**Kick-off: six-axis arc welding robot on a pedestal**

Our customer supplies robots to builders of small welding cells, who fit them between two stations and add their own fixtures. They want a complete arm on a floor stand that carries its welding gear. Plan for 300 a year.

**Work**
- 6 kg at the tool flange, its centre of mass up to 50 mm ahead of the flange and 50 mm off its axis.
- Reach of at least 1,400 mm from the base's turning axis to the wrist centre, and ±150° of base turn.
- At least 150°/s on the three main axes and 300°/s on the three wrist axes.
- Repeatability of ±0.1 mm.
- Two shifts a day among spatter and fume, which must stay out of the drives.
- The torch cable must not catch on fixtures. It is 20 mm thick with 30 mm end fittings, and bends to a 50 mm radius.

**Fits**
- Floor: four M20 anchors on a 420 mm square. The robot's mounting face lies 550 to 750 mm above the floor.
- The robot must also fit existing risers: four M16 screws on a 300 mm square.
- Tool: 55 mm spigot, 45 mm recess, six M4 on a 66 mm circle.
- It carries a wire feeder of up to 15 kg, and up to 20 kg on its spool mount.
- Servo power at 220 V, signals, 350 A welding current and gas arrive behind the base.
- The robot without stand and welding gear weighs at most 170 kg, for the builders' hoists.
- ISO 10218-1 applies.

**Cost**
Aim for €9,000 for arm and stand, without cabinet and welding gear.

We mill, turn, hob gears, cut and fold sheet, weld and paint. Suppliers offer forging, stamping, extrusion, moulding, all common kinds of casting, printing in plastic and metal, grinding and heat treatment.

The designer's answer:

## What the arm must hold up

I set 590 mm from shoulder to elbow, and put the forearm axis 180 mm above the elbow and the wrist 760 mm ahead. The shoulder is 175 mm ahead of J1. Reach is 175 + 590 + √(180² + 760²) = 1,546 mm.

I estimate 16 kg for the lower arm, 15 for the elbow, 10 for the forearm and 4 for the wrist. With a full feeder and payload, 50 kg hangs beyond J3. Its mass moment there is about √(14² + 9²) = 16.6 kg m. Stretched out level, J2 holds 9.81 × (16 × 0.30 + 50 × 0.59 + 16.6) = 499 N m.

The payload's lever about J5 is √(180² + 50²) = 187 mm, so it asks 11 N m; the wrist adds about 3. J4 holds the same, and about 1 more for the fork and its motors.

## Where the torch cable goes

The cable decides the layout.

| Choice | Taken | Rejected, and why |
|---|---|---|
| Torch cable | through J4 and J6 | looped over the forearm: it catches on fixtures |
| J5 and J6 motors | in the fork's root, with belts | in the wrist: beside a 37 mm way, a 110 mm wrist leaves 36.5 mm for a 40 mm motor |
| J4 motor | beside the barrel, with a belt | on the axis: it blocks the cable |
| J1 | hollow reducer, motor beside it | motor on the axis: eight leads must wind round the outside |
| Lower arm | held from one side | a yoke: a second bearing and wider castings, needed only if the supplier finds the reducer's bearings too weak for the arm |
| Stand | welded square tube | cast column: a large pattern, and one height only |

The 37 mm way leaves 3.5 mm round the cable's end fittings. It needs large-bore strain-wave units: 55 mm at J4 and 41 mm at J6. Tubes and seals part it from the drives, so fume that follows the cable should stay out.

## Six drives

| Axis | Static need, N m | Rated / peak, N m | Motor and ratio | Top speed, °/s |
|---|---|---|---|---|
| J1 | none | 490 / 1,225 | 1.8 kW, 109 | 190 |
| J2 | 499 | 600 / 1,500 | 1.8 kW, 121 | 170 |
| J3 | 163 | 245 / 612 | 1 kW, 108 | 220 |
| J4 | 15 | 35 / 98 | 200 W, 80 | 330 |
| J5 | 14 | 17 / 43 | 100 W, 80 | 360 |
| J6 | 3 | 16 / 34 | 100 W, 79 | 430 |

J2 is the slowest axis: 3,500 rpm × 6 / 121 = 174°/s. J1 to J3 get cycloidal reducers, whose main bearings also carry the links. The arm alone tilts J1's bearings with about 499 + 66 × 9.81 × 0.175 = 612 N m at rest; the supplier must confirm this with turret and acceleration added.

J6 is driven by a belt in the right beam, mitre gears on the J5 axis, a 22:58 spur pair and a 30:1 unit. J5 therefore turns J6 a little, and the controller must cancel that.

At J4 a 95 × 120 mm bearing in the barrel's mouth shares the forearm's moment with the reducer's bearing.

## Keeping J1 affordable

A 23:77 module 2 pair links the J1 motor to the hollow reducer. I hob the large gear from tempered steel, so no quench warps it and no flank needs grinding. The pinion is case-hardened, with teeth cut thinner to allow for distortion. The price is up to 0.14 mm of play in the mesh: 0.14 / 77 / 32.54 × 1,546 = 0.09 mm at full reach.

## Castings light beyond the shoulder

Base and turret are iron: they don't load J2. The castings beyond are aluminium. The lower arm's waist is about 110 × 64 mm outside with 8 mm walls, a section modulus of 68,700 mm³. J2's full peak bends it with 1,500,000 / 68,700 = 22 MPa.

Aluminium can't bear the carrier screws' heads, so steel rings spread their load.

| Pieces | Material | Process, and what it asks |
|---|---|---|
| Base; turret | cast iron; ductile iron | sand cast; 1.5° draft, 3 mm stock on milled faces |
| Lower arm, elbow, forearm tube, fork, wrist body, side covers | A356 | sand cast; 3 mm gap where rough faces pass |
| Stand | S235 | sawn tube and cut plate, welded; top milled afterwards |
| Connector box, clip bracket | DC01 | cut and folded |
| Arm caps, belt cover, motor plates | 5052-H32 | cut from sheet or plate |
| Pulleys, J6 housing, torch holder | 6061-T6 | turned |
| Gears, drive shafts, stop pins | alloy steels | turned; gears hobbed |
| Steel tubes, bearing seat, spacers, tool flange | C45 | turned |
| Clamp rings | C45 | cut from plate |
| Feeder plate; spool bracket | S235; S355 | cut; bracket also folded |
| Cable guide, liners, base clamp, coil parts | PA12 | printed from powder; no mould |
| Torch tube; wear plate under the J1 leads | PA6; acetal | sawn; cut from sheet |
| Gaskets | rubber, foam | cut from sheet |
| Spool guard | PETG | drawn over a tool |

At 300 a year, sand patterns cost far less than dies.

## Leads that twist instead of bending

Eight leads fill 797 mm² of the 1,385 mm² in J1's 42 mm liner, or 58 %. A clamp under the deck and a clip on the turret leave about 0.53 m free between them, so 168° of turn gives 168 / 0.53 = 317° per metre.

Four sleeves loop past J2 and J3. At J4 two flat cables, 2.5 × 25 mm, coil in a chamber behind the belt cover and feed the wrist motors.

## Stopping a runaway

Every axis motor has a spring-applied brake. On J1 to J3, cast lugs meet polyurethane sleeves on steel pins just past the software range. The pins take the drives' peak torque, J1's with the least to spare: it sees 140 N m and yields at 200. In a runaway they bend and are replaced.

One fixed pin would leave J1 its whole ±168°, even where a cell has room for less. The turret therefore has four more pin holes, 45° and 112° to either side of the first, and two pins with sleeves come loose in the box. Lug and sleeve take up 11°, so a pin stops J1 at 180 − 45 − 11 = 124° or 180 − 112 − 11 = 57°. All stand 165 mm from the axis, so peak torque presses each with the same 1,225 / 0.165 = 7.4 kN. An M6 set screw holds each loose pin, and the controller's range is set to suit.

## Building and servicing it

Motors, reducers, bearings, belts, mitre gears, seals, connectors and welding gear are bought.

1. Weld the stand. Join J1 gearing, turret and base, draw in the leads, and bolt the base down.
2. Fit the J1 and J2 drives, the lower arm and the built-up elbow.
3. Add forearm tube, cable coil and fork, then wrist, wrist drives and covers.
4. Clamp the harness, fit the connector box, and add the welding gear.

Two reamed holes at each joint take a gauge for setting zero. The encoder board has two battery sockets, so a new cell goes in before the old one comes out. Motor plates slide in slots to tension the belts.

## Check against the brief

| Target | Verdict |
|---|---|
| 6 kg payload | static torque met on all axes before cables; tightest is J2, 499 of 600 N m, with J5 close behind at 14 of 17 N m. J5's last 3 N m must also bend the torch cable, whose stiffness has to be measured; bearings to be confirmed |
| Reach, base turn | met: 1,546 mm for 1,400, ±168° for ±150° |
| Speeds | met: 170°/s for 150 and 330°/s for 300 at the slowest axes |
| ±0.1 mm | to be tested; J1's play uses much of it |
| Cable clear of fixtures | met inside tube and wrist; between the fork's beams it lies open and bows out, to be tested |
| Cable bend of 50 mm | estimated 60 mm at the wrist; to be tested |
| Two shifts, fume | to be tested, above all the J1 twist and the J4 coil |
| Floor, riser and tool faces | met: 22 mm holes on a 420 mm square, 18 mm holes on 300 mm, and a 55 mm spigot, 45 mm recess and six M4 on 66 mm, with the mounting face at 650 mm; for an existing riser a 262 mm wear plate comes loose in the box, and the base's 272 mm hollow keeps it in place under the J1 leads |
| Feeder and spool loads | static load met; even at its plate's far end the feeder bends it with 150 × 80 / (85 × 8² / 6) = 13 of 235 MPa. The spool twists its bracket's foot with 200 × 160 / (48 × 6² / 3) = 56 MPa of shear and bends it with 26 MPa, together √(26² + 3 × 56²) = 100 of 355 MPa |
| Supplies | met: a socket each for power, signals, welding current (400 A for the 350 asked) and feeder control, and a gas coupling |
| 170 kg | about 155 kg estimated; to be weighed |
| ISO 10218-1 | missed: all axes have brakes, but only J1 to J3 have stops, and only J1's can be set. Before release J2 and J3 need limits that can be set too. It must still be worked out whether more pins fit there, clear of the harness, or whether safety-rated encoders and the cabinet watch both axes; the model has neither. The rest is to be tested |
| €9,000 | not costed; served by sand castings, unground J1 gears, the one-sided arm and printed nylon parts |

Weak spots:
- J4 to J6 have no hard stops, and J4's cables have only about 40° to spare each way. This stays open: before release J4 needs a stop within those 40°, or a monitored limit.
- Torch cables with fittings over 37 mm don't fit.
- The J1 reducer's 50 mm hole leaves the cable tube only 1 mm all round, so it must be checked on the supplier's drawing before ordering.

design.py (build123d, millimetres) builds the pieces and their assembly, and ends with product, the parts list, where each made piece names the folder of its shop programs. Its other words: bodies: what moves as one, the first standing still; joins: how the copies of a body hold; joints: a tree, each at 0 in the pose drawn; couples: gears, screws, belts and cables; cables: drawn only; order: each copy with the way it comes from, and how far; show: about six seconds of the product at work; stands: false if it is held, hung or bolted down; mounted: what a wall, door or bench holds; carries: the load of its use; yearly: how many are made in a year; spec: the ratings, loads, sizes and flows of such a product; drives: what moves each axis; tools: tool points with their payload; unit: two parts of one bought reducer or screw. Part 1 of 5:

FILE: design.py
"""Six-axis hollow-wrist arc welding robot on a pedestal. Each link's frame: x forward, y to the robot's left, z up."""
import math
from functools import cache
from typing import NamedTuple

from build123d import *


# ---------------------------------------------------------------- axes
PEDESTAL_H = 650
J2_X, J2_Z = 175, 400  # shoulder, from the middle of the mounting face
ARM_L = 590  # J2 to J3
J4_Z = 180  # J4 above J3
FORE_L = 760  # J3 to the wrist centre
FLANGE_X = 130  # wrist centre to the tool flange
BASE_TURN = -90  # the base faces -y
POSE = {"J1": -75, "J2": 31, "J3": -15.5, "J4": 28, "J5": 88, "J6": 0}
RANGE = {"J1": (-168, 168), "J2": (-50, 150), "J3": (-150, 83), "J4": (-170, 170), "J5": (-120, 120), "J6": (-220, 220)}

FLOOR = Location()
BASE = Pos(0, 0, PEDESTAL_H) * Rot(0, 0, BASE_TURN)
TURRET = BASE * Rot(0, 0, POSE["J1"])
ARM = TURRET * Pos(J2_X, 0, J2_Z) * Rot(0, POSE["J2"], 0)
ELBOW = ARM * Pos(0, 0, ARM_L) * Rot(0, POSE["J3"], 0)
FOREARM = ELBOW * Pos(0, 0, J4_Z) * Rot(POSE["J4"], 0, 0)
WRIST = FOREARM * Pos(FORE_L, 0, 0) * Rot(0, POSE["J5"], 0)
HAND = WRIST * Rot(POSE["J6"], 0, 0)

# ---------------------------------------------------------------- shop standards
STOCK = 3  # on machined faces of castings
DRAFT = 1.5
CAST_GAP = 3  # where a face that stays as cast passes another link
LEAD = 0.5  # lead-in chamfer of bores, spigots and shaft ends
PLAY = 0.04  # spigots in their pilots, taken off the spigot
PRESS = 0.08  # interference of the pressed J1 tube
N7 = 0.02  # interference of pressed bearing rings
PITCH = {3: 0.5, 4: 0.7, 5: 0.8, 6: 1, 8: 1.25, 10: 1.5, 16: 2}
CLEARANCE = {3: 3.4, 4: 4.5, 5: 5.5, 6: 6.6, 8: 9, 10: 11, 16: 18}
COUNTERBORE = {3: 6.5, 4: 8, 5: 10, 6: 11, 8: 15, 10: 18, 16: 34}
CAP_HEAD = {3: (5.5, 2.5), 4: (7, 3), 5: (8.5, 4), 6: (10, 5), 8: (13, 6), 10: (16, 8), 16: (24, 14)}  # ISO 4762: head, key
CAPTIVE_WASHER = {4: (9, 0.8), 5: (10, 1)}  # diameter and thickness; it bridges the slot under a motor plate's screw
DRILL_POINT = 140
GASKET_T, GASKET_GAP = 1, 0.8  # free and squeezed
FACE_CORD, FACE_GROOVE = 1.5, (1.2, 2)  # O-rings between faces; depth and width of their grooves
LARGE_DOWEL, SMALL_DOWEL = (8, 20), (4, 10)
# Where a pilot centres two pieces, a diamond pin only clocks them. Its two lands and its relieved sides as shares of its diameter, the play of its head and the interference of its shank
DIAMOND_LAND, DIAMOND_W, DIAMOND_PLAY, DIAMOND_PRESS = 0.25, 0.75, 0.01, 0.02
LARGE_DIAMOND_L, SMALL_DIAMOND_L = 23, 11  # each is pressed to the foot of its hole, and the other hole shuts it in
# Mastering: at its zero, each joint has two reamed holes in line, one in each link, into which a two-pin gauge drops. That finds the motor's turn, and the encoder the rest
GAUGE_PIN = (4, 6)
# End stops of J1 to J3: a cast lug meets a polyurethane sleeve on a tough steel pin. The pin bears the drive's peak torque elastically;
# in a runaway it bends, takes up the arm's energy at a force that the lug bears, and is replaced
STOP_SLEEVE_D, STOP_SLEEVE_L, STOP_HEAD = 32, 22, 3
LARGE_STOP, SMALL_STOP, ELBOW_STOP = (20, 56), (16, 48), (20, 84)  # J1, J2, J3: diameter, twice the depth in the casting; the J2 pins yield at 300 N m and bend at 510
# The pins of J1 and J3 are necked down where they leave the casting (diameter, length), so that they give long before the grey iron lug or the aluminium seat
LARGE_NECK = (14, 24)  # the drive asks 140 N m of it; it yields at 200 and bends at 340, under 20 to 24 kN, which bends the lug with 90 MPa
ELBOW_NECK = (13, STOP_SLEEVE_L)  # the drive asks 100 N m of it; it yields at 160 and bends at 275, under 20 kN, which presses on the seat with 150 MPa
GRIP = 0.4  # by which a clamp's grooves are smaller than its leads
CLAMP_H = 28


def up(z, x=0, y=0):
    return Plane((x, y, z), (1, 0, 0), (0, 0, 1))


def down(z, x=0, y=0):
    return Plane((x, y, z), (1, 0, 0), (0, 0, -1))


def left(y, x=0, z=0):
    return Plane((x, y, z), (1, 0, 0), (0, 1, 0))


def right(y, x=0, z=0):
    return Plane((x, y, z), (1, 0, 0), (0, -1, 0))


def front(x, y=0, z=0):
    return Plane((x, y, z), (0, 1, 0), (1, 0, 0))


def back(x, y=0, z=0):
    return Plane((x, y, z), (0, 1, 0), (-1, 0, 0))


def polar(radius, angle):
    return radius * math.cos(math.radians(angle)), radius * math.sin(math.radians(angle))


def ring(pcd, count, start=0):
    return [polar(pcd / 2, start + k * 360 / count) for k in range(count)]


def corners(length, width):
    return [(a * length / 2, b * width / 2) for a, b in ((1, 1), (-1, 1), (-1, -1), (1, -1))]


def tangents(circles, inset=0):
    """The straight runs of a line laid anticlockwise round circles (x, y, r); a negative r is a hollow. Gives (circle, leaves, meets the next)."""
    circles = [(x, y, r - inset) for x, y, r in circles]
    runs = []
    for (x0, y0, r0), (x1, y1, r1) in zip(circles, circles[1:] + circles[:1]):
        way = math.atan2(y1 - y0, x1 - x0) - math.asin((r1 - r0) / math.hypot(x1 - x0, y1 - y0))
        nx, ny = math.sin(way), -math.cos(way)
        runs.append(((x0, y0, r0), (x0 + r0 * nx, y0 + r0 * ny), (x1 + r1 * nx, y1 + r1 * ny)))
    return runs


def contour(circles, inset=0):
    """The face inside that line."""
    runs, edges = tangents(circles, inset), []
    for (_, a, b), (_, c, _) in zip(runs, runs[1:] + runs[:1]):
        edges += [Edge.make_line(a, b), Edge.make_tangent_arc(b, Vector(b) - Vector(a), c)]
    return Face(Wire(edges))


def rounded(points, radius):
    """A face with these corners, all rounded."""
    face = Face(Wire.make_polygon(points))
    return face.fillet_2d(radius, face.vertices())


def drafted(face, y, to, edge=0):
    """A side outline (x, z) drawn from y to another y with draft, its far edge rounded."""
    solid = Solid.extrude_taper(right(y) * face, (0, -abs(to - y), 0), DRAFT)
    if edge:
        solid = solid.fillet(edge, solid.faces().sort_by(Axis.Y)[0].edges())
    return solid if to < y else solid.mirror(right(y))


def spun(points, plane=Plane.XY):
    """A body of revolution about the plane's z from (diameter, z) corners; a third number rounds that corner."""
    face = Face(Wire.make_polygon([(p[0] / 2, p[1]) for p in points]))
    for d, z, radius in (p for p in points if len(p) == 3):
        face = face.fillet_2d(radius, [face.vertices().sort_by_distance((d / 2, z))[0]])
    return plane * Solid.revolve(Plane.XZ * face, 360, Axis.Z)


def rod(plane, d, z0, z1):
    return Solid.make_cylinder(d / 2, abs(z1 - z0), plane.offset(min(z0, z1)))


def block(x, y, z):
    return Solid.make_box(x[1] - x[0], y[1] - y[0], z[1] - z[0], Plane((x[0], y[0], z[0])))


def draft_off(face):
    """Gives a face of the blank that is being built its draft both ways from the parting; the plane's x lies along the pull."""
    for lean in (DRAFT, -DRAFT):
        split(bisect_by=Plane(face.location * Rot(0, lean, 0)), keep=Keep.BOTTOM)


def cut(*tools):
    add([solid for tool in tools for solid in (tool if isinstance(tool, list) else [tool])], mode=Mode.SUBTRACT)


def point_of(d, angle=DRILL_POINT):
    """The height of a drill's point."""
    return d / 2 / math.tan(math.radians(angle / 2))


class Bolts(NamedTuple):
    """A set of like screws. The heads bear on seat, whose z points to the heads; grip lies between it and the tapped face."""
    seat: Plane
    at: list
    d: int
    length: float
    grip: float
    sink: float = 0  # depth of the counterbore above the seat
    head: str = "cap"
    through: float = 0  # thickness of the tapped wall, if the thread runs through it
    lean: float = 0  # degrees by which the heads lean away from the middle of the seat
    wide: float = 0  # diameter of the counterbore, if it is wider than usual

    @property
    def pitch(self):
        return 1 if self.head == "plug" else PITCH[self.d]

    @property
    def counterbore(self):
        return self.wide or COUNTERBORE[self.d]

    @property
    def tapped(self):
        return self.through or self.length - self.grip + 2 * self.pitch

    @property
    def drilled(self):
        return self.through or self.tapped + 2 * self.pitch

    @property
    def slant(self):
        """How far a leaning hole runs on past the middle of its mouth."""
        return self.d * math.tan(math.radians(self.lean))

    def placed(self, place):
        """The same screws, once the piece that they are given in stands at place."""
        return self._replace(seat=Plane(place * self.seat.location))

    def within(self, place):
        """The same screws, seen from a piece that stands at place."""
        return self.placed(place.inverse())

    def reversed(self):
        """The same holes, seen from the tapped face."""
        return self.placed(self.seat.location * Pos(0, 0, -self.grip) * Rot(180, 0, 0) * self.seat.location.inverse())._replace(at=[(x, -y) for x, y in self.at])

    def spots(self, depth=0):
        return [self.seat.location * (Location((x, y, 0), (-y, x, 0), self.lean) if self.lean else Pos(x, y)) * Pos(0, 0, -depth) for x, y in self.at]

    def holes(self):
        """Clearance holes, with their counterbores or countersinks."""
        d, wide = CLEARANCE[self.d], self.counterbore
        mouth = [(wide, 0), (wide, self.sink), (0, self.sink)] if self.sink else [(d, 0), (0, 0)]
        if self.head == "flat":
            mouth = [(d, (d - 2.3 * self.d) / 2), (2.3 * self.d, 0), (0, 0)]
        elif self.sink:
            mouth.insert(0, (d, 0))
        tool = spun([(0, -self.grip - self.slant), (d, -self.grip - self.slant), *mouth])
        return [tool.moved(spot) for spot in self.spots()]

    def taps(self):
        """Tapped holes, with the drill's run-out under a blind thread."""
        core = self.d - self.pitch
        foot = [(0, -self.tapped)] if self.through else [(0, -self.drilled - point_of(core)), (core, -self.drilled), (core, -self.tapped)]
        tool = spun([*foot, (self.d, -self.tapped), (self.d, self.slant), (0, self.slant)])
        return [tool.moved(spot) for spot in self.spots(self.grip)]

    def threads(self):
        return [{"male": False, "d": self.d, "pitch": self.pitch, "from": tuple(a.position), "to": tuple(b.position)}
                for a, b in zip(self.spots(self.grip), self.spots(self.grip + self.tapped))]


class Dowel(NamedTuple):
    """A pin in a reamed hole; half of its length lies on each side of the face."""
    face: Plane
    d: int
    length: int

    @property
    def depth(self):
        return self.length / 2 + 0.2 * self.d

    def within(self, place):
        return self._replace(face=Plane(place.inverse() * self.face.location))

    def hole(self):
        tip = self.depth + point_of(self.d)
        return spun([(0, -tip), (self.d, -self.depth), (self.d, self.depth), (0, tip)], self.face)

    def seat(self):
        return self.face.location * Pos(0, 0, -self.length / 2)

    def clocking(self, pilot=(0, 0, 0), head=1):
        """The seat of a diamond pin, with its lands along the circle round the pilot's axis; head: the side of the face that its head lies on."""
        origin, along = self.face.origin, self.face.z_dir * head
        return Plane(origin, along.cross(origin - pilot), along).location * Pos(0, 0, -self.depth)


class Groove(NamedTuple):
    """The groove of an O-ring of bore d, under a face."""
    face: Plane
    d: int

    def solid(self):
        return rod(self.face, self.d + 2 * FACE_GROOVE[1], -FACE_GROOVE[0], 0) - rod(self.face, self.d, -FACE_GROOVE[0], 0)

    def seat(self):
        return self.face.location * Pos(0, 0, FACE_CORD / 2 - FACE_GROOVE[0])


class Bore(NamedTuple):
    """A stepped bore under a face: (diameter, depth) from the mouth down. The mouth and the steps listed in leads have a lead-in."""
    face: Plane
    steps: list
    leads: tuple = (0,)

    def corners(self):
        points, top = [], 0
        for k, (d, depth) in enumerate(self.steps):
            points += [(d + 2 * LEAD, -top), (d, -top - LEAD)] if k in self.leads else [(d, -top)]
            points.append((d, -depth))
            top = depth
        return points

    def solid(self):
        return spun([(0, 0), *self.corners(), (0, -self.steps[-1][1])], self.face)


class Spot(NamedTuple):
    """A round face, milled down to its plane from as high as high, round an island if it has one."""
    face: Plane
    d: float
    high: float = 8
    island: float = 0

    def solid(self):
        return spun([(self.island, 0), (self.d, 0), (self.d, self.high), (self.island, self.high)], self.face)


class Seat(NamedTuple):
    """A face inside the line round circles (x, y, r), milled down to its plane from as high as high."""
    face: Plane
    circles: list
    high: float = 8

    def solid(self):
        return self.face * Solid.extrude(contour(self.circles), (0, 0, self.high))


class Turned(NamedTuple):
    """A turned shape: its outside and its bore as (diameter, z) corners with z rising. Outer corners are broken by edge."""
    outside: list
    bore: list = []
    edge: float = LEAD

    def section(self):
        z0, z1 = self.outside[0][1], self.outside[-1][1]
        loop, out = [*self.outside, *(self.bore[::-1] or [(0, z1), (0, z0)])], []
        for a, b, c in zip(loop[-1:] + loop[:-1], loop, loop[1:] + loop[:1]):
            u, v = Vector((b[0] - a[0]) / 2, b[1] - a[1]), Vector((c[0] - b[0]) / 2, c[1] - b[1])
            if b[0] and u.normalized().cross(v.normalized()).Z > 0.9 and min(u.length, v.length) > 2.2 * self.edge:
                u, v = u.normalized() * self.edge, v.normalized() * self.edge
                out += [(b[0] - 2 * u.X, b[1] - u.Y), (b[0] + 2 * v.X, b[1] + v.Y)]
            else:
                out.append(b)
        return out

    def face(self):
        return Plane.XZ * Face(Wire.make_polygon([(d / 2, z) for d, z in self.section()]))


def steps(start, *lands):
    """Corners of lands (diameter, z of its end) that follow each other from z = start."""
    ends = [start, *(z for _, z in lands)]
    return [corner for (d, z), before in zip(lands, ends) for corner in ((d, before), (d, z))]


# ---------------------------------------------------------------- motors and reducers
class Servo(NamedTuple):
    """An AC servo motor. Its flange face is z = 0, its shaft points to +z; stator, brake and encoder follow each other behind."""
    square: int
    pilot: int
    pilot_h: float
    pcd: int
    screw: int
    flange: int
    stator: int
    brake: int
    encoder: int
    cap: int
    shaft: int
    shaft_l: int
    key: int
    plug: int


SERVO_130 = Servo(130, 110, 5, 145, 8, 13, 90, 30, 37, 78, 22, 55, 6, 22)
SERVO_80 = Servo(80, 70, 3, 90, 6, 8, 80, 28, 26, 58, 19, 35, 6, 14)
SERVO_60 = Servo(60, 50, 3, 70, 5, 7, 52, 26, 22, 48, 14, 30, 5, 11)
SERVO_40 = Servo(40, 30, 2.5, 46, 4, 5, 47, 22, 17, 36, 8, 25, 3, 7)


class Cycloid(NamedTuple):
    """A two-stage cycloidal reducer on its own main bearings. The carrier's face is z = 0; the case's flange lies from z0 to z1."""
    carrier: int
    body: int
    flange: int
    z0: int
    z1: int
    case_end: int
    rear: int
    length: int
    bore: int


CYCLOID_50C = Cycloid(150, 182, 222, 30, 50, 71, 150, 72, 50)  # a 50 mm centre hole runs through carrier and input sleeve
CYCLOID_60N = Cycloid(130, 152, 183, 14, 30, 43, 120, 60, 40)
CYCLOID_25N = Cycloid(92, 108, 133, 14, 30, 43, 74, 58, 34)
INPUT_RECESS = (66, 30)  # diameter and depth: the input sleeve of the hollow unit runs in the back of its carrier


class Wave(NamedTuple):
    """A closed strain wave unit on its own crossed roller bearing. The flange lies from z = 0 to thick; the output faces +z and stands out by nose, the input faces -z."""
    flange: int
    thick: int
    body: int
    depth: float
    output: int
    output_z: float
    nose: float
    shaft: int
    bore: int
    input: int
    input_z: float


WAVE_32 = Wave(115, 9, 94, 27.5, 80, 21, 5, 60, 55, 68, -33.5)  # the two hollow units are of the flat, large-bore kind
WAVE_25 = Wave(93, 7, 78, 28.5, 72, 20, 5, 48, 41, 52, -35.5)
WAVE_17_SHAFT = Wave(79, 8, 63, 16, 48, 21.5, 3, 10, 0, 8, -31.75)
OUTPUT_PILOT = 4  # depth of the recess that centres a link on a hollow unit's output
J5_SPIGOT = (16, 6)  # on the output of the J5 unit
TORCH_WAY = 37  # clear bore from the feeder to the collision sensor: the 20 mm torch cable goes through with its 30 mm end fittings

# ---------------------------------------------------------------- base
BASE_W, FOOT_T, FOOT_LUG, BASE_HOLES, JACK_HOLES = 340, 20, 58, 300, 260  # standard mounting face: four 18 holes on a 300 square
DRUM_D, DRUM_H, DRUM_WALL = 292, 112, 10
DECK_Z, DECK_BOSS = (50, 62), (46, 70)
J1_SEAT_Z = 66
PORT_X, PORT_W, PORT_H = -175, 256, 88  # face of the connector box
TUNNEL_W, TUNNEL_Z = 190, (7, 76)
J1_TUBE_D, J1_TUBE_SEAT_D = CYCLOID_50C.bore - 2, 55  # the tube passes the reducer with 1 mm all round; its foot is pressed into the deck
J1_LUG_W, J1_LUG_Z, J1_LUG_ROOT = 27, 102, 8  # the J1 stop's lug is low, with round roots
ROOF_BEAM = (70, 64)  # width and underside of the thicker roof beneath it
WASHER_T = 3
BASE_BOLTS = Bolts(up(FOOT_T + WASHER_T), corners(BASE_HOLES, BASE_HOLES), 16, 40, FOOT_T + WASHER_T, through=20)
JACK_THREADS = Bolts(down(0), corners(JACK_HOLES, BASE_HOLES), 10, 0, 0, through=FOOT_T + STOCK)
J1_CARRIER_BOLTS = Bolts(down(DECK_BOSS[0]), [polar(60, a + b) for a in (0, 120, 240) for b in (-24, 0, 24)], 10, 35, J1_SEAT_Z - DECK_BOSS[0])
J1_DOWEL = Dowel(up(J1_SEAT_Z, -60), *LARGE_DOWEL)
SUMP_D, SUMP_Z = 90, J1_SEAT_Z - 3  # leads the grease from the reducer to the drain
J1_CARRIER_GROOVE = Groove(up(J1_SEAT_Z), 96)
J1_DRAIN = Bolts(down(DECK_BOSS[0]), [(-39, 0)], 8, 8, 0, head="plug", through=SUMP_Z - DECK_BOSS[0])  # over the gap that the base clamp keeps between its leads
DECK_DRAINS = Bolts(up(DECK_Z[1]), ring(220, 4, 45), 8, 0, DECK_Z[1] - DECK_Z[0])
BOX_T, BOX_W, BOX_D, BOX_Z = 3, 200, 150, (7, 85)
FOAM_T, FOAM_GAP = 3, 2  # the box's gaskets of closed-cell EPDM, free and squeezed
BOX_SPACER, LID_SPACER = (10, CLEARANCE[5], FOAM_GAP), (8, CLEARANCE[4], FOAM_GAP)  # lie in the gaskets, so that the screws clamp through steel
BOX_BOLTS = Bolts(back(PORT_X - FOAM_GAP - BOX_T, 0, sum(BOX_Z) / 2), corners(BOX_W + 38, 62), 5, 14, BOX_T + FOAM_GAP)
LEDGE = (90, 149)  # on the foot, between drum and corner
MOUNT_DOWELS = [Dowel(up(0, s * LEDGE[0], s * LEDGE[1]), *LARGE_DOWEL) for s in (1, -1)]  # a round dowel locates the robot on its pedestal, and a diamond pin clocks it
LUG_T = 1
EARTH_BOLT = Bolts(up(FOOT_T + LUG_T, -LEDGE[0], LEDGE[1]), [(0, 0)], 5, 12, LUG_T)  # on a bare seat of its own
# Under the deck a clamp holds all eight leads where their twisting length begins
BASE_CLAMP_X, BASE_CLAMP_Z, BASE_CLAMP = -90, 40, (148, 20)
BASE_GROOVES = {"welding": (59, 17), "gas": (31, 14), "signals": (13, 10), "J1 encoder": (-9, 6), "J2 encoder": (-17, 6), "power": (-30, 14), "J2 power": (-55, 9), "J1 power": (-66, 9)}  # y, diameter
BASE_CLAMP_AT = Plane((BASE_CLAMP_X, 0, BASE_CLAMP_Z), (0, 1, 0), (0, 0, -1)).location
BASE_CLAMP_BOLTS = Bolts(up(CLAMP_H), [(-44, 0), (0, 0), (44, 0)], 6, 40, CLAMP_H).placed(BASE_CLAMP_AT)
CLAMP_SLEEVE = (8, 6.4, CLAMP_H)  # of steel, round each of these screws: it takes the preload and lines the halves up
BOND_BOLT = Bolts(down(BASE_CLAMP_Z - LUG_T, BASE_CLAMP_X - 20), [(0, 0)], 5, 10, LUG_T)  # for the earth lead to the connector box
CLAMP_SEAT = Seat(down(BASE_CLAMP_Z, BASE_CLAMP_X), [(1, -62, 12), (1, 62, 12), (-20, 0, 12)], STOCK + 1)
J1_BASE_ZERO = Dowel(right(1 - DRUM_D / 2, 0, DRUM_H - 10), *GAUGE_PIN)
BASE_SPOTS = [*(Spot(up(FOOT_T, x, y), COUNTERBORE[16]) for x, y in [*BASE_BOLTS.at, (-LEDGE[0], LEDGE[1])]), Spot(up(DECK_BOSS[1]), 180), Spot(down(DECK_BOSS[0]), 160)]
BASE_BORES = [Bore(up(DECK_BOSS[1]), [(CYCLOID_50C.carrier, DECK_BOSS[1] - J1_SEAT_Z), (SUMP_D, DECK_BOSS[1] - SUMP_Z)]), Bore(down(DECK_BOSS[0]), [(J1_TUBE_SEAT_D, SUMP_Z - DECK_BOSS[0])])]


def j1_lug():
    half = [(J1_LUG_W, PORT_H - 2), (J1_LUG_W, PORT_H), (J1_LUG_W / 2 + 0.4, PORT_H), (J1_LUG_W / 2, J1_LUG_Z)]
    with BuildPart() as lug:
        with BuildSketch(front(PORT_X)) as section:
            Polygon(*half, *((-y, z) for y, z in half[::-1]), align=None)
            fillet(section.vertices().group_by(Axis.Y)[1].sort_by(Axis.X)[1:3], J1_LUG_ROOT)
        extrude(amount=(DRUM_WALL - DRUM_D) / 2 - PORT_X)
        split(bisect_by=Plane((PORT_X + 0.5, 0, PORT_H), z_dir=(-1, 0, math.tan(math.radians(DRAFT)))), keep=Keep.BOTTOM)
    return lug.part


@cache
def base_blank():
    inner, top = DRUM_D - 2 * DRUM_WALL, DRUM_H + STOCK
    with BuildPart() as base:
        with BuildSketch(up(-STOCK)) as foot:
            Rectangle(BASE_W - 20, BASE_W - 20)
            with GridLocations(BASE_W - FOOT_LUG, BASE_W - FOOT_LUG, 2, 2):
                Rectangle(FOOT_LUG, FOOT_LUG)
            fillet(foot.vertices(), 4.5)
        extrude(amount=FOOT_T + 2 * STOCK, taper=DRAFT)
        add(spun([(0, 0), (DRUM_D + 24, 0), (DRUM_D + 22, FOOT_T + 6), (DRUM_D + 2, 44, 20), (DRUM_D - 2, top), (0, top)]))
        with BuildSketch(up(-STOCK)):  # neck for the connector box
            half = [(PORT_X - 4, PORT_W / 2 + 2), (-128, PORT_W / 2 + 2), (-88, 86)]
            add(rounded([(x, -y) for x, y in half] + half[::-1], 8))
        extrude(amount=PORT_H + STOCK, taper=1.2)
        add(j1_lug())
        cut(spun([(0, DECK_BOSS[1] + STOCK), (168, DECK_BOSS[1] + STOCK), (176, DECK_Z[1]), (inner - 4, DECK_Z[1], 5), (inner, top), (0, top)]))
    return base.part


@cache
def base_core():
    """The room under the deck, the cable tunnel and the middle hole, with their prints."""
    inner, boss = DRUM_D - 2 * DRUM_WALL, DECK_BOSS[0] - STOCK
    with BuildPart() as core:
        add(spun([(0, -30), (inner - 3, -30), (inner, -STOCK), (inner - 3, DECK_Z[0], 6), (156, DECK_Z[0]), (148, boss), (J1_TUBE_SEAT_D - 7, boss), (J1_TUBE_SEAT_D - 9, 95), (0, 95)]))
        with BuildSketch(front(PORT_X - 30, 0, (TUNNEL_Z[0] + DECK_Z[0]) / 2)):
            RectangleRounded(TUNNEL_W, DECK_Z[0] - TUNNEL_Z[0] - 1, 8)
        extrude(amount=110)
        with BuildSketch(front(PORT_X - 30, 0, sum(TUNNEL_Z) / 2 + 0.25)):
            RectangleRounded(TUNNEL_W, TUNNEL_Z[1] - TUNNEL_Z[0] - 0.5, 8)
        extrude(amount=58)
        with BuildSketch(front(PORT_X - 30, 0, ROOF_BEAM[1])):
            Trapezoid(ROOF_BEAM[0] + 60, 15, math.degrees(math.atan(0.5)), rotation=180, align=(Align.CENTER, Align.MAX))
        extrude(amount=58, mode=Mode.SUBTRACT)
        with BuildSketch(CLAMP_SEAT.face.offset(STOCK)):
            add(contour(CLAMP_SEAT.circles, 1))
        extrude(amount=BASE_CLAMP_Z - DECK_Z[1], mode=Mode.SUBTRACT)
    return core.part


def make_base():
    with BuildPart() as base:
        add(base_blank())
        cut(base_core())
        for face in (down(0), up(DRUM_H), back(PORT_X)):
            split(bisect_by=face, keep=Keep.BOTTOM)
        cut([f.solid() for f in BASE_SPOTS + BASE_BORES], J1_CARRIER_GROOVE.solid())
        cut(CLAMP_SEAT.solid(), BASE_CLAMP_BOLTS.taps(), BOND_BOLT.taps())
        cut(BASE_BOLTS.holes(), DECK_DRAINS.holes(), JACK_THREADS.taps(), J1_CARRIER_BOLTS.holes(), J1_DOWEL.hole(), J1_DRAIN.taps(), BOX_BOLTS.taps(), EARTH_BOLT.taps())
        cut([pin.hole() for pin in (*MOUNT_DOWELS, J1_BASE_ZERO)])
    return base.part


# ---------------------------------------------------------------- turret
DISC_D, DISC_Z = 332, (J1_SEAT_Z + CYCLOID_50C.z1, 192)
EAR_D, EAR_Y, CUP_D = 200, 54, 176
CASE_Y, OUTPUT_Y = -22, -52  # seat and output face of the J2 and J3 reducers
J2_MOTOR_Y = 28
NECK = {135: [(70, -58), (144, -58), (162, 0), (128, 100), (100, 120), (58, 0)],  # plan (x, y) at each height
        311: [(78, -19), (246, -19), (256, 0), (238, 72), (82, 72), (74, 0)],
        330: [(79, -19), (252, -19), (262, 0), (244, 48), (82, 48), (74, 0)]}
RIB = [(96, 180), (96, 378), (-104, 260), (-164, 216), (-164, 180)]  # side outline (x, z)
RIB_Y = (42, EAR_Y)
TAIL_X, TAIL_Z = (-238, -140), (145, 222)
TYPE_PLATE, TYPE_PLATE_AT = (54, 60, 0.5), left(EAR_Y + 2, -200, sum(TAIL_Z) / 2).location
J1_MODULE, J1_TEETH = 2, (23, 77)
J1_MOTOR_ANGLE, PAD_Z, PAD_STOCK = 248, 212, 7
J1_MOTOR_XY = polar(J1_MODULE * sum(J1_TEETH) / 2, J1_MOTOR_ANGLE)
GEAR_ROOM_Z, PINION_ROOM_Z, J1_SEAL_Z = 178, 141, 206
J1_STOP_R, STOP_R, J2_STOP_ANGLES = 165, 124, (207, 294)
J2_STOP_XZ = [(J2_X + x, J2_Z + z) for x, z in (polar(STOP_R, a) for a in J2_STOP_ANGLES)]
TAIL_EYE, DISC_EYES, EYE_BOSS_Z = (-200, 0), [polar(148, a) for a in (90, 297)], 170
POST_X, POST_Y, POST_Z = 140, -116, 260  # carries the harness clamp, clear of the arm through the stroke of the forward stop
SPOOL_FOOT = (-62, 104, 189)
# Right over the J1 tube a rubber-lined clip holds all eight leads on the axis
CLIP_BORE, CLIP_D, CLIP_W, CLIP_TAB, CLIP_SCREW_Y, CLIP_Z = 38, 44, 15, (39, 2), 31, 223
CLIP_BRACKET_T, CLIP_SEAT_Z, CLIP_FOOT_Y, CLIP_FOOT_L = 3, PAD_Z + PAD_STOCK - STOCK, (8, 32), 36

J1_REDUCER_AT = Pos(0, 0, J1_SEAT_Z)
J1_MOTOR_AT = down(PAD_Z, *J1_MOTOR_XY).location * Rot(0, 0, 180)
J2_REDUCER_AT = left(OUTPUT_Y, J2_X, J2_Z).location
J2_MOTOR_AT = right(J2_MOTOR_Y, J2_X, J2_Z).location * Rot(0, 0, 180)


def motor_bolts(servo, length, through=0):
    """The screws through a motor's flange, in the motor's frame."""
    return Bolts(down(-servo.flange), ring(servo.pcd, 4, 45)[::2 if servo.square < 50 else 1], servo.screw, length, servo.flange, through=through)


J1_CASE_BOLTS = Bolts(down(J1_SEAT_Z + CYCLOID_50C.z0), ring(204, 8, 22.5 - J1_MOTOR_ANGLE), 8, 35, CYCLOID_50C.z1 - CYCLOID_50C.z0)
J2_CASE_BOLTS = Bolts(right(OUTPUT_Y + CYCLOID_60N.z0, J2_X, J2_Z), ring(168, 12, 15), 8, 30, CYCLOID_60N.z1 - CYCLOID_60N.z0)
J1_MOTOR_BOLTS = motor_bolts(SERVO_130, 25).placed(J1_MOTOR_AT)
J2_MOTOR_BOLTS = motor_bolts(SERVO_130, 25).placed(J2_MOTOR_AT)
J1_STOP = Dowel(down(DISC_Z[0], J1_STOP_R), *LARGE_STOP)
# Four more holes take loose stop pins that narrow J1's range; a set screw from outside holds each pin
J1_LIMIT_ANGLES = (45, 112, -112, -45)
J1_LIMIT_XY = [polar(J1_STOP_R, a) for a in J1_LIMIT_ANGLES]
J1_LIMITS = [Dowel(down(DISC_Z[0], x, y), *LARGE_STOP) for x, y in J1_LIMIT_XY]
J1_LIMIT_SCREWS = [Bolts((left if y > 0 else right)(y + math.copysign(19, y), x, DISC_Z[0] + 18), [(0, 0)], 6, 0, 0, head="set", through=12) for x, y in J1_LIMIT_XY]
J2_STOPS = [Dowel(right(CASE_Y, x, z), *SMALL_STOP) for x, z in J2_STOP_XZ]
TURRET_ZEROS = [Dowel(right(-DISC_D / 2, 0, DISC_Z[0] + 14), *GAUGE_PIN), Dowel(front(J2_X + EAR_D / 2, CASE_Y + 10, J2_Z), *GAUGE_PIN)]  # J1, J2
J1_FILLER = Bolts(up(PAD_Z + PAD_STOCK), [(-68, 2)], 8, 8, 0, head="plug", through=PAD_Z + PAD_STOCK - GEAR_ROOM_Z)
# For three DIN 580 M10 eye bolts, each on a spot face with 25 mm clear round its axis, and with a boss for all of its 17 mm shank
LIFTING_THREADS = [*(Bolts(up(DISC_Z[1] - STOCK, *xy), [(0, 0)], 10, 0, 0, through=DISC_Z[1] - STOCK - EYE_BOSS_Z) for xy in DISC_EYES), Bolts(up(TAIL_Z[1] - 2, *TAIL_EYE), [(0, 0)], 10, 0, 0, through=17)]
EYE_SEATS = [Spot(eye.seat, 28) for eye in LIFTING_THREADS]
J2_FILLER = Bolts(left(J2_MOTOR_Y, J2_X, J2_Z), [(0, -72)], 8, 8, 0, head="plug", through=J2_MOTOR_Y - CASE_Y - 14)
POST_BOLT = Bolts(right(POST_Y - CLAMP_H, POST_X, POST_Z), [(0, 0)], 6, 40, CLAMP_H)
BRACKET_T, BRACKET_R = 6, 10
SPOOL_FOOT_BOLTS = Bolts(up(SPOOL_FOOT[2] + BRACKET_T, *SPOOL_FOOT[:2]), [(-14, 0), (14, 0)], 8, 20, BRACKET_T)
TURRET_SPOTS = [Spot(up(PAD_Z, *J1_MOTOR_XY), 180),
                Spot(left(J2_MOTOR_Y, J2_X, J2_Z), CUP_D - 4), Spot(right(CASE_Y, J2_X, J2_Z), EAR_D + 4), Spot(right(POST_Y, POST_X, POST_Z), 50),
                Spot(down(GEAR_ROOM_Z - 2), 112, 6), *(Spot(stop.face, 46) for stop in J2_STOPS)]
TURRET_BORES = [Bore(down(DISC_Z[0]), [(CYCLOID_50C.body, 22)]),
                Bore(down(GEAR_ROOM_Z - 2), [(85, 10), (72, J1_SEAL_Z - GEAR_ROOM_Z + 2)], (0, 1)),
                Bore(up(PAD_Z, *J1_MOTOR_XY), [(SERVO_130.pilot, 6)]),
                Bore(right(CASE_Y, J2_X, J2_Z), [(CYCLOID_60N.body, 14)]),
                Bore(left(J2_MOTOR_Y, J2_X, J2_Z), [(SERVO_130.pilot, 6)])]
J1_MOTOR_GROOVE, J2_MOTOR_GROOVE = (Groove(spot.face, SERVO_130.pilot + 4) for spot in TURRET_SPOTS[:2])
BRACKET_SEAT = Seat(up(SPOOL_FOOT[2], *SPOOL_FOOT[:2]), [(x, y - 5, 11) for x, y in corners(36, 34)])
CLIP_SEAT = Seat(up(CLIP_SEAT_Z, -42, sum(CLIP_FOOT_Y) / 2), [(x, y, 11) for x, y in corners(30, 10)], STOCK + 1)
CLIP_FOOT_BOLTS = Bolts(CLIP_SEAT.face.offset(CLIP_BRACKET_T), [(2, 0), (-14, 0)], 5, 12, CLIP_BRACKET_T)
CLIP_BOLT = Bolts(front(CLIP_TAB[1] - CLIP_D / 2, CLIP_SCREW_Y, CLIP_Z + CLIP_W / 2), [(0, 0)], 6, 8, CLIP_TAB[1], through=CLIP_BRACKET_T)


def neck(wall=0, heights=tuple(NECK)):
    plans = [Face(Wire.make_polygon(NECK[z]).offset_2d(-wall, Kind.INTERSECTION) if wall else Wire.make_polygon(NECK[z])) for z in heights]
    return Solid.make_loft([Pos(0, 0, z) * plan.fillet_2d(5, plan.vertices()).outer_wire() for z, plan in zip(heights, plans)], ruled=True)


@cache
def turret_blank():
    bottom, top, ear = DISC_Z[0] - STOCK, DISC_Z[1], left(0, J2_X, J2_Z)
    x, y = J1_MOTOR_XY
    with BuildPart() as turret:
        add(spun([(0, bottom - 3), (DISC_D, bottom - 3), (DISC_D, top + 3, 12), (0, top + 3)]))
        draft_off(Plane((0, 0, top + 3), (0, 1, 0), (0, 0, 1)))
        draft_off(Plane((0, 0, bottom - 3), (0, 1, 0), (0, 0, -1)))
        add(neck())
        add(spun([(0, CASE_Y - STOCK), (EAR_D - 1.5, CASE_Y - STOCK), (EAR_D, 0), (EAR_D - 3, EAR_Y, 4), (0, EAR_Y)], ear))
        add(drafted(rounded(RIB, 12), *RIB_Y, 4))
        tail = rounded([(TAIL_X[0], TAIL_Z[0]), (TAIL_X[1], TAIL_Z[0]), (TAIL_X[1], TAIL_Z[1]), (TAIL_X[0], TAIL_Z[1])], 8)
        add([drafted(tail, 0, EAR_Y + 2, 4), drafted(tail, 0, -EAR_Y - 2, 4)])
        pad = rounded([(x - 70, 168), (44, 168), (44, PAD_Z + PAD_STOCK), (x - 70, PAD_Z + PAD_STOCK)], 6)  # for the J1 motor
        add([drafted(pad, 0, y - 70, 4), drafted(pad, 0, RIB_Y[0] + 2)])
        add(spun([(0, 0), (44, 0), (34, -POST_Y + STOCK), (0, -POST_Y + STOCK)], right(0, POST_X, POST_Z)) - block((0, 200), (-24, 1), (200, 320)))
        boss = rounded([(J1_STOP_R + u, DISC_Z[0] + 18 + v) for u, v in corners(36, 42)], 3)  # for the J1 stop pin
        add([drafted(boss, 0, 22, 2), drafted(boss, 0, -22, 2)])
        for px, py in J1_LIMIT_XY:  # for the loose J1 stop pins
            boss = rounded([(px + u, DISC_Z[0] + 20 + v) for u, v in corners(38, 47)], 4)
            add(drafted(boss, math.copysign(80, py), py + math.copysign(18, py), 1))
        for bx, bz in J2_STOP_XZ:
            lug = contour([(bx, bz, 19), (0.3 * J2_X + 0.7 * bx, 0.3 * J2_Z + 0.7 * bz, 26)])
            add([drafted(lug, 0, CASE_Y - STOCK + 0.5), drafted(lug, 0, 10, 4)])
        cut(spun([(0, J2_MOTOR_Y + STOCK), (CUP_D - 2, J2_MOTOR_Y + STOCK), (CUP_D + 2, EAR_Y), (CUP_D + 6, EAR_Y + 30), (0, EAR_Y + 30)], ear))
    return turret.part


@cache
def turret_cores():
    """The rooms of the J1 gears and under the disc, of the neck, and of the J2 reducer."""
    bottom, ear = DISC_Z[0] - STOCK, left(0, J2_X, J2_Z)
    with BuildPart() as under:
        with BuildSketch(up(bottom - 10)) as pockets:
            Circle(DISC_D / 2 - 9)
            Circle(114, mode=Mode.SUBTRACT)
            with PolarLocations(140, 3, start_angle=0, angular_range=360):
                Rectangle(70, 22, mode=Mode.SUBTRACT)
            for angle in J1_LIMIT_ANGLES:  # ribs behind the loose stop pins
                with PolarLocations(140, 1, start_angle=angle):
                    Rectangle(70, 34, mode=Mode.SUBTRACT)
            with Locations(J1_MOTOR_XY):
                Circle(42, mode=Mode.SUBTRACT)
            with Locations(SPOOL_FOOT[:2]):
                Rectangle(50, 30, mode=Mode.SUBTRACT)
        extrude(amount=DISC_Z[1] - bottom - 1)
        add(spun([(0, bottom - 10), (176, bottom - 10), (176, DISC_Z[0] + 22), (168, DISC_Z[0] + 22), (168, GEAR_ROOM_Z, 2), (108, GEAR_ROOM_Z), (102, GEAR_ROOM_Z - 5),
                  (79, GEAR_ROOM_Z - 5), (79, GEAR_ROOM_Z + 8), (66, GEAR_ROOM_Z + 8), (66, J1_SEAL_Z), (62, J1_SEAL_Z), (62, PAD_Z + 25), (0, PAD_Z + 25)]))
        add(spun([(0, PINION_ROOM_Z), (62, PINION_ROOM_Z, 3), (62, PAD_Z + 25), (0, PAD_Z + 25)], up(0, *J1_MOTOR_XY)))
        with BuildSketch(up(bottom - 10, (TAIL_X[0] - DISC_D / 2) / 2 + 4)):
            RectangleRounded(-TAIL_X[0] - DISC_D / 2 - 8, 2 * EAR_Y - 14, 6)
        extrude(amount=TAIL_Z[1] - bottom + 1)
        cut(spun([(0, 0), (32, 0), (28, 19, 4), (0, 19)], down(TAIL_Z[1], *TAIL_EYE)))  # boss round the rear lifting thread
        cut([spun([(0, 0), (34, 0, 4), (36, DISC_Z[1] - EYE_BOSS_Z), (0, DISC_Z[1] - EYE_BOSS_Z)], up(EYE_BOSS_Z, *xy)) for xy in DISC_EYES])
    with BuildPart() as hollow:
        add(neck(9, (135, 311)) & block((0, 300), (-150, 150), (DISC_Z[1] + 6, 300)))
        with BuildSketch(front(30, 14, 252)):
            RectangleRounded(44, 56, 14)
        extrude(amount=62)
        cut(spun([(0, 0), (34, 0), (32, 36, 5), (0, 36)], left(CASE_Y, *J2_STOP_XZ[1])))  # boss round the front stop pin
    reducer = spun([(0, CASE_Y - 30), (144, CASE_Y - 30), (146, CASE_Y + 14), (126, CASE_Y + 14), (126, J2_MOTOR_Y - 16, 3), (64, J2_MOTOR_Y - 16), (62, EAR_Y), (0, EAR_Y)], ear)
    return [*under.part.solids(), hollow.part, reducer]


def make_turret():
    with BuildPart() as turret:
        add(turret_blank())
        cut(turret_cores())
        split(bisect_by=down(DISC_Z[0]), keep=Keep.BOTTOM)
        for feature in (*TURRET_SPOTS, *EYE_SEATS, BRACKET_SEAT, CLIP_SEAT, *TURRET_BORES, J1_MOTOR_GROOVE, J2_MOTOR_GROOVE):
            cut(feature.solid())
        cut(*(bolts.taps() for bolts in (J1_CASE_BOLTS, J2_CASE_BOLTS, J1_MOTOR_BOLTS, J2_MOTOR_BOLTS, J1_FILLER, J2_FILLER, *J1_LIMIT_SCREWS, *LIFTING_THREADS, POST_BOLT, SPOOL_FOOT_BOLTS, CLIP_FOOT_BOLTS)))
        cut([pin.hole() for pin in (J1_STOP, *J1_LIMITS, *J2_STOPS, *TURRET_ZEROS)])
    return turret.part


def make_type_plate():
    with BuildPart() as plate:
        with BuildSketch():
            RectangleRounded(*TYPE_PLATE[:2], 3)
        extrude(amount=TYPE_PLATE[2])
    return plate.part


# ---------------------------------------------------------------- lower arm
ARM_OUTLINE = [(0, 0, 92), (342, 215, -300), (233, 448, -200), (0, ARM_L, 70), (2417, 300, 2500), (-198, 100, -120)]  # arcs (x, z, r)
ARM_Y, ARM_PARTING, ARM_WALL = (-114, -50), -76, 8
HUB_Y, CAP_Y, BOLT_Y = OUTPUT_Y + 4, -115, -70  # machined faces
CAP_T = 3
ARM_HUBS = [(0, 176, 132), (ARM_L, 132, 92)]  # z, diameter of the inner face, window for the screws
J3_STOP_R, J3_LUG_R = 84, 86  # the cast lug passes the reducer's flange at 3 mm
ARM_LUGS = [(*polar(STOP_R, 139), 17), (*polar(STOP_R, 102), 17), (0, ARM_L - J3_LUG_R, 16)]  # x, z, radius
ARM_CLAMPS = [(-28, 315), (-28, 380)]  # midway, so that both loops of the harness are long
J2_CARRIER_AT, J3_CARRIER_AT = left(OUTPUT_Y).location, left(OUTPUT_Y, 0, ARM_L).location
CLAMP_RINGS, CLAMP_RING_T = [(124, 82), (86, 52)], 5  # steel rings under the heads keep the 12.9 preload below 150 MPa on the casting
J2_CARRIER_BOLTS = Bolts(right(BOLT_Y - CLAMP_RING_T), [polar(52, a + b) for a in (90, 210, 330) for b in (-24, 0, 24)], 10, 40, OUTPUT_Y - BOLT_Y + CLAMP_RING_T)
J3_CARRIER_BOLTS = Bolts(right(BOLT_Y - CLAMP_RING_T, 0, ARM_L), [polar(35, a + b) for a in (30, 150, 270) for b in (-16, 16)], 8, 35, OUTPUT_Y - BOLT_Y + CLAMP_RING_T)
RING_SEATS = [Spot(right(BOLT_Y, 0, z), window - 4, STOCK + 1, bore - 2) for (z, _, window), (_, bore) in zip(ARM_HUBS, CLAMP_RINGS)]
ARM_ZEROS = [Dowel(front(ARM_OUTLINE[0][2], ARM_Y[1] - 12), *GAUGE_PIN), Dowel(back(-ARM_OUTLINE[3][2], ARM_Y[1] - 12, ARM_L), *GAUGE_PIN)]  # J2, J3
J2_DOWEL, J3_DOWEL = Dowel(left(OUTPUT_Y, 0, -52), *LARGE_DOWEL), Dowel(left(OUTPUT_Y, 0, ARM_L + 35), *LARGE_DOWEL)
RELIEF = (40, 6)  # a pocket for grease under each carrier
ARM_GROOVES = [Groove(Plane(place), 48) for place in (J2_CARRIER_AT, J3_CARRIER_AT)]
ARM_DRAINS = Bolts(right(BOLT_Y - STOCK), [(0, 0), (0, ARM_L)], 8, 8, 0, head="plug", through=OUTPUT_Y - BOLT_Y + STOCK - RELIEF[1])
CAP_BOLTS = [Bolts(right(CAP_Y - CAP_T, 0, z), ring(window + 12, 4, 45), 4, 10, CAP_T, head="button", through=ARM_Y[0] - CAP_Y + ARM_WALL) for z, _, window in ARM_HUBS]
ARM_CLAMP_BOLTS = Bolts(right(CAP_Y - CLAMP_H), ARM_CLAMPS, 6, 35, CLAMP_H, through=CAP_BOLTS[0].through)
ARM_SPOTS = [*(Spot(left(HUB_Y, 0, z), face + 2, 4) for z, face, _ in ARM_HUBS), *(Spot(right(CAP_Y, 0, z), window + 34) for z, _, window in ARM_HUBS),
             *(Spot(right(CAP_Y, x, z), 60) for x, z in ARM_CLAMPS)]
ARM_BORES = [Bore(left(HUB_Y, 0, z), [(unit.carrier, HUB_Y - OUTPUT_Y)]) for (z, _, _), unit in zip(ARM_HUBS, (CYCLOID_60N, CYCLOID_25N))]

@cache
def arm_blank():
    outline = contour(ARM_OUTLINE)
    with BuildPart() as arm:
        add([drafted(outline, ARM_PARTING, ARM_Y[1], 5), drafted(outline, ARM_PARTING, ARM_Y[0], 12)])
        for z, face, window in ARM_HUBS:
            add(spun([(0, -8), (face, -8), (face - 4, HUB_Y + STOCK - ARM_Y[1]), (0, HUB_Y + STOCK - ARM_Y[1])], left(ARM_Y[1], 0, z)))
            cut(spun([(0, -RELIEF[1]), (RELIEF[0] - 4, -RELIEF[1], 3), (RELIEF[0], 0), (RELIEF[0] + 2, 10), (0, 10)], left(OUTPUT_Y, 0, z)))
            add(spun([(0, -12), (window + 30, -12), (window + 26, ARM_Y[0] - CAP_Y + STOCK), (0, ARM_Y[0] - CAP_Y + STOCK)], right(ARM_Y[0], 0, z)))
        for x, z, radius in ARM_LUGS:  # they meet the stop sleeves of J2 and J3
            add(spun([(0, -6), (2 * radius + 1.5, -6), (2 * radius, CASE_Y - 6 - ARM_Y[1], 4), (0, CASE_Y - 6 - ARM_Y[1])], left(ARM_Y[1], x, z)))
        (x, z, radius) = ARM_LUGS[0]
        ear = contour([(x, z, radius + 2.5), (x + 34, z - 8, 22)])
        add([drafted(ear, ARM_PARTING, ARM_Y[1] - 3, 3), drafted(ear, ARM_PARTING, ARM_PARTING - 14, 5)])
        for x, z in ARM_CLAMPS:
            add(spun([(0, -2), (58, -2), (54, ARM_Y[0] - CAP_Y + STOCK), (0, ARM_Y[0] - CAP_Y + STOCK)], right(ARM_Y[0], x, z)))
    return arm.part


@cache
def arm_core():
    """The hollow of the arm, with prints in the windows at both hubs."""
    with BuildPart() as core:
        with BuildSketch(right(ARM_Y[1] - ARM_WALL)):
            add(contour(ARM_OUTLINE, ARM_WALL + 1))
        extrude(amount=ARM_Y[1] - ARM_Y[0] - 2 * ARM_WALL)
        fillet(core.faces().sort_by(Axis.Y)[0].edges(), 5)
        fillet(core.faces().sort_by(Axis.Y)[-1].edges(), 3)
        for z, _, window in ARM_HUBS:
            add(spun([(0, -12), (window, -12), (window - 2, 30), (0, 30)], right(ARM_Y[0], 0, z)))
            cut(spun([(0, -10), (window + 8, -10), (window - 6, OUTPUT_Y - BOLT_Y + STOCK), (0, OUTPUT_Y - BOLT_Y + STOCK)], right(OUTPUT_Y, 0, z)))
        for x, z, radius in ARM_LUGS[1:]:  # the wall is thicker under the stop lugs
            cut(spun([(0, 0), (2 * radius + 36, 0), (2 * radius + 8, 2 * ARM_WALL - 2), (0, 2 * ARM_WALL - 2)], right(ARM_Y[1], x, z)))
    return core.part


def make_lower_arm():
    with BuildPart() as arm:
        add(arm_blank())
        cut(arm_core())
        cut([f.solid() for f in ARM_SPOTS + RING_SEATS + ARM_BORES + ARM_GROOVES], [pin.hole() for pin in ARM_ZEROS])
        cut(J2_CARRIER_BOLTS.holes(), J3_CARRIER_BOLTS.holes(), J2_DOWEL.hole(), J3_DOWEL.hole(), *(bolts.taps() for bolts in (ARM_DRAINS, ARM_CLAMP_BOLTS, *CAP_BOLTS)))
    return arm.part


def clamp_ring(size, bolts):
    with BuildPart() as plate:
        with BuildSketch():
            Circle(size[0] / 2)
            Circle(size[1] / 2, mode=Mode.SUBTRACT)
            with Locations(*bolts.at):
                Circle(CLEARANCE[bolts.d] / 2, mode=Mode.SUBTRACT)
        extrude(amount=CLAMP_RING_T)
    return plate.part


def make_j2_clamp_ring():
    return clamp_ring(CLAMP_RINGS[0], J2_CARRIER_BOLTS)


def make_j3_clamp_ring():
    return clamp_ring(CLAMP_RINGS[1], J3_CARRIER_BOLTS)


# ---------------------------------------------------------------- toothed belts, 5 mm round tooth
BELT_PITCH, BELT_W, BELT_LAND, BELT_BACK = 5, 9, 0.57, 1.15
GROOVE_D, GROOVE_DEPTH = 3.2, 2.2
J4_TEETH, J4_BELT_TEETH = (48, 30), 80
WRIST_TEETH, J5_BELT_TEETH, J6_BELT_TEETH = 16, 110, 134


def pitch_r(teeth):
    return teeth * BELT_PITCH / (2 * math.pi)


def belt_span(teeth, first, second):
    """The distance between two pulleys' axes that a belt of so many teeth gives."""
    r1, r2, span = pitch_r(first), pitch_r(second), teeth * BELT_PITCH / 2
    for _ in range(20):
        a = math.asin((r1 - r2) / span)
        span = (teeth * BELT_PITCH - r1 * (math.pi + 2 * a) - r2 * (math.pi - 2 * a)) / (2 * math.cos(a))
    return span


# ---------------------------------------------------------------- elbow housing
ELBOW_HUB_D, ELBOW_HUB_Y, J3_CUP_D, J3_MOTOR_Y = 144, 34, 116, 22
BARREL_D, BARREL_X = 136, (34, 165)
BELT_CASE_X, BELT_ROOM_X, BELT_CASE_Y, BELT_CASE_WALL = 62, 54, 142, 9
J4_SEAT_X = 100
J4_BEARING = (95, 120, 13)  # a sealed 6819 in the mouth of the barrel; with the reducer's bearing it takes the forearm's moment, 11 kN at 500 N m
J4_MOTOR_Y = belt_span(J4_BELT_TEETH, *J4_TEETH)
PLATE_T = 6
WEB = [(50, -30), (104, 6), (158, 72), (166, 150), (40, 150), (40, 40)]  # side outline (x, z)
CHEEK = [(48, 84), (158, 84), (163, 170), (48, 170)]
CHEEK_Y = 54
WEB_PANEL, WEB_PANEL_H = [(92, 26), (146, 75), (74, 75)], 4  # raised on the left of the web
FEEDER_PAD_X, FEEDER_PAD_Z, FEEDER_PLATE_T = (-96, 50), 104, 8
PAD = [(-52, 20), (FEEDER_PAD_X[1], 20), (FEEDER_PAD_X[1], FEEDER_PAD_Z + STOCK), (FEEDER_PAD_X[0], FEEDER_PAD_Z + STOCK), (FEEDER_PAD_X[0], 66)]
BELT_CASE = [(0, 0, BARREL_D / 2), (BELT_CASE_Y - 18, -32, 18), (BELT_CASE_Y - 18, 32, 18)]  # arcs (y, z, r) about J4
J3_STOP_ANGLES = (17, 96)
TERMINAL_XZ, WINDOW_XZ, OUTLET_XZ = (116, 88), (105, 94), (86, 102)  # the harness enters on the right and leaves on the left
OUTLET_D = 28
# The welding and gas leads cross the lower arm's plane beside the barrel, where the arm never comes. A post holds them beyond that plane, as on the turret
ELBOW_POST = right(POST_Y, 72, J4_Z)
ELBOW_POST_BOLT = Bolts(ELBOW_POST.offset(CLAMP_H), [(0, 0)], 6, 40, CLAMP_H)

J3_REDUCER_AT = left(OUTPUT_Y).location
J3_MOTOR_AT = right(J3_MOTOR_Y).location * Rot(0, 0, 90)
J4_REDUCER_AT = front(J4_SEAT_X, 0, J4_Z).location
J4_OUTPUT_AT = front(J4_SEAT_X).location
J4_MOTOR_AT = back(BELT_CASE_X + PLATE_T, J4_MOTOR_Y, J4_Z).location * Rot(0, 0, 90)
J3_CASE_BOLTS = Bolts(right(OUTPUT_Y + CYCLOID_25N.z0), ring(121, 8, 22.5), 6, 30, CYCLOID_25N.z1 - CYCLOID_25N.z0)
J3_MOTOR_BOLTS = motor_bolts(SERVO_80, 20).placed(J3_MOTOR_AT)
J3_STOPS = [Dowel(right(CASE_Y, *polar(J3_STOP_R, a)), *ELBOW_STOP) for a in J3_STOP_ANGLES]
ELBOW_ZEROS = [Dowel(back(-ELBOW_HUB_D / 2, CASE_Y + 10), *GAUGE_PIN), Dowel(up(J4_Z + BARREL_D / 2 - 1, BARREL_X[1] - 20), *GAUGE_PIN)]  # J3, J4
J3_FILLER = Bolts(left(J3_MOTOR_Y), [(0, 48)], 8, 8, 0, head="plug", through=J3_MOTOR_Y - CASE_Y - 14)
J4_CASE_BOLTS = Bolts(back(J4_SEAT_X - 37, 0, J4_Z), ring(105, 6, 30), 5, 45, 37, J4_SEAT_X - 37 - BELT_ROOM_X, through=WAVE_32.thick)
J4_PLATE_BOLTS = Bolts(front(BELT_CASE_X + PLATE_T, J4_MOTOR_Y, J4_Z), corners(32, 74), 5, 16, PLATE_T, head="washer", through=BELT_CASE_X - BELT_ROOM_X)
J4_MOTOR_BOLTS = motor_bolts(SERVO_60, 12, PLATE_T).placed(J4_MOTOR_AT)
COVER_T = 6
COVER_X = BARREL_X[0] - GASKET_GAP - COVER_T
BELT_COVER_BOLTS = Bolts(back(COVER_X, 0, J4_Z), [polar(BARREL_D / 2 - 4.5, a) for a in (110, 155, 205, 250)] + [(BELT_CASE_Y - 18 + y, s * (32 + z)) for y, z in [polar(13.5, 45)] for s in (1, -1)],
                         4, 16, COVER_T + GASKET_GAP, head="button")
FEEDER_PLATE_BOLTS = Bolts(up(FEEDER_PAD_Z + FEEDER_PLATE_T, -58, 6), corners(52, 30), 6, 16, FEEDER_PLATE_T, head="flat")
TERMINAL_T = 24
TERMINAL_BOLTS = Bolts(right(CASE_Y - TERMINAL_T, *TERMINAL_XZ), [(-35, 0), (35, 0)], 4, 30, TERMINAL_T)
ELBOW_SPOTS = [Spot(left(J3_MOTOR_Y), J3_CUP_D - 4), Spot(ELBOW_POST, 44)]
J3_MOTOR_GROOVE = Groove(left(J3_MOTOR_Y), SERVO_80.pilot + 3)
ELBOW_FACE_Z, COVER_FACE_Z = 113, 110  # the right side is faced up to the one, the belt case down to the other
ELBOW_BORES = [Bore(right(CASE_Y), [(CYCLOID_25N.body, 14)]), Bore(left(J3_MOTOR_Y), [(SERVO_80.pilot, 4)]),
               Bore(front(BARREL_X[1], 0, J4_Z), [(J4_BEARING[1], J4_BEARING[2] + 1), (WAVE_32.flange + 1, BARREL_X[1] - J4_SEAT_X), (WAVE_32.body, BARREL_X[1] - J4_SEAT_X + 29)], (0, 2))]


@cache
def elbow_blank():
    x0, x1, axis = BARREL_X[0] - STOCK, BARREL_X[1] + STOCK, front(0, 0, J4_Z)
    with BuildPart() as elbow:
        add(spun([(0, CASE_Y - STOCK), (ELBOW_HUB_D - 1.5, CASE_Y - STOCK), (ELBOW_HUB_D, 0), (ELBOW_HUB_D - 2, ELBOW_HUB_Y + 2, 5), (0, ELBOW_HUB_Y + 2)], left(0)))
        for outline, y in ((WEB, ELBOW_HUB_Y), (PAD, ELBOW_HUB_Y - 2)):
            add([drafted(rounded(outline, 10), 0, CASE_Y - STOCK + 0.5), drafted(rounded(outline, 10), 0, y, 5)])
        add(drafted(rounded(CHEEK, 10), 10, CHEEK_Y, 6))
        add(drafted(rounded(WEB_PANEL, 6), ELBOW_HUB_Y - 4, ELBOW_HUB_Y + WEB_PANEL_H, 2))
        add(spun([(0, x0 - 2), (BARREL_D, x0), (BARREL_D, 120, 200), (BARREL_D - 4, x1 - 1), (0, x1 + 1)], axis))
        with BuildSketch(axis.offset(x0 - 3)):
            add(contour(BELT_CASE, 0.3))
        case = extrude(amount=BELT_CASE_X + 2 * STOCK - x0 + 3, mode=Mode.PRIVATE)
        add(case & Solid.extrude(up(0) * Face(Wire.make_polygon([(x0 - 1, 0), (x0, -80), (BELT_CASE_X, -80), (BELT_CASE_X + STOCK + 2, 0), (BELT_CASE_X + 1.5, 150), (x0 + 1.5, 150)])), (0, 0, 300)))
        crest = rounded([(BARREL_X[0] + 4, J4_Z + 40), (100, J4_Z + 40), (78, J4_Z + 78), (BARREL_X[0] + 4, J4_Z + 82)], 8)
        add([drafted(crest, 0, 22, 5), drafted(crest, 0, -22, 5)])
        add(spun([(0, POST_Y + BARREL_D / 2 - 6), (32, POST_Y + BARREL_D / 2 - 6), (26, STOCK), (0, STOCK)], ELBOW_POST))
        cut(spun([(0, J3_MOTOR_Y + STOCK), (J3_CUP_D - 2, J3_MOTOR_Y + STOCK), (J3_CUP_D + 2, ELBOW_HUB_Y + 4), (0, ELBOW_HUB_Y + 4)], left(0)))
        cut(Solid.make_loft([right(y) * Face(Wire.make_polygon([(-85 - g, 82 + g), (-85 - g, 70), (-70, 52 - g), (-52 + g, 62), (-40 + g, 82 + g)][::-1])).outer_wire() for y, g in ((2, 0), (36, 1.5))]))
    return elbow.part
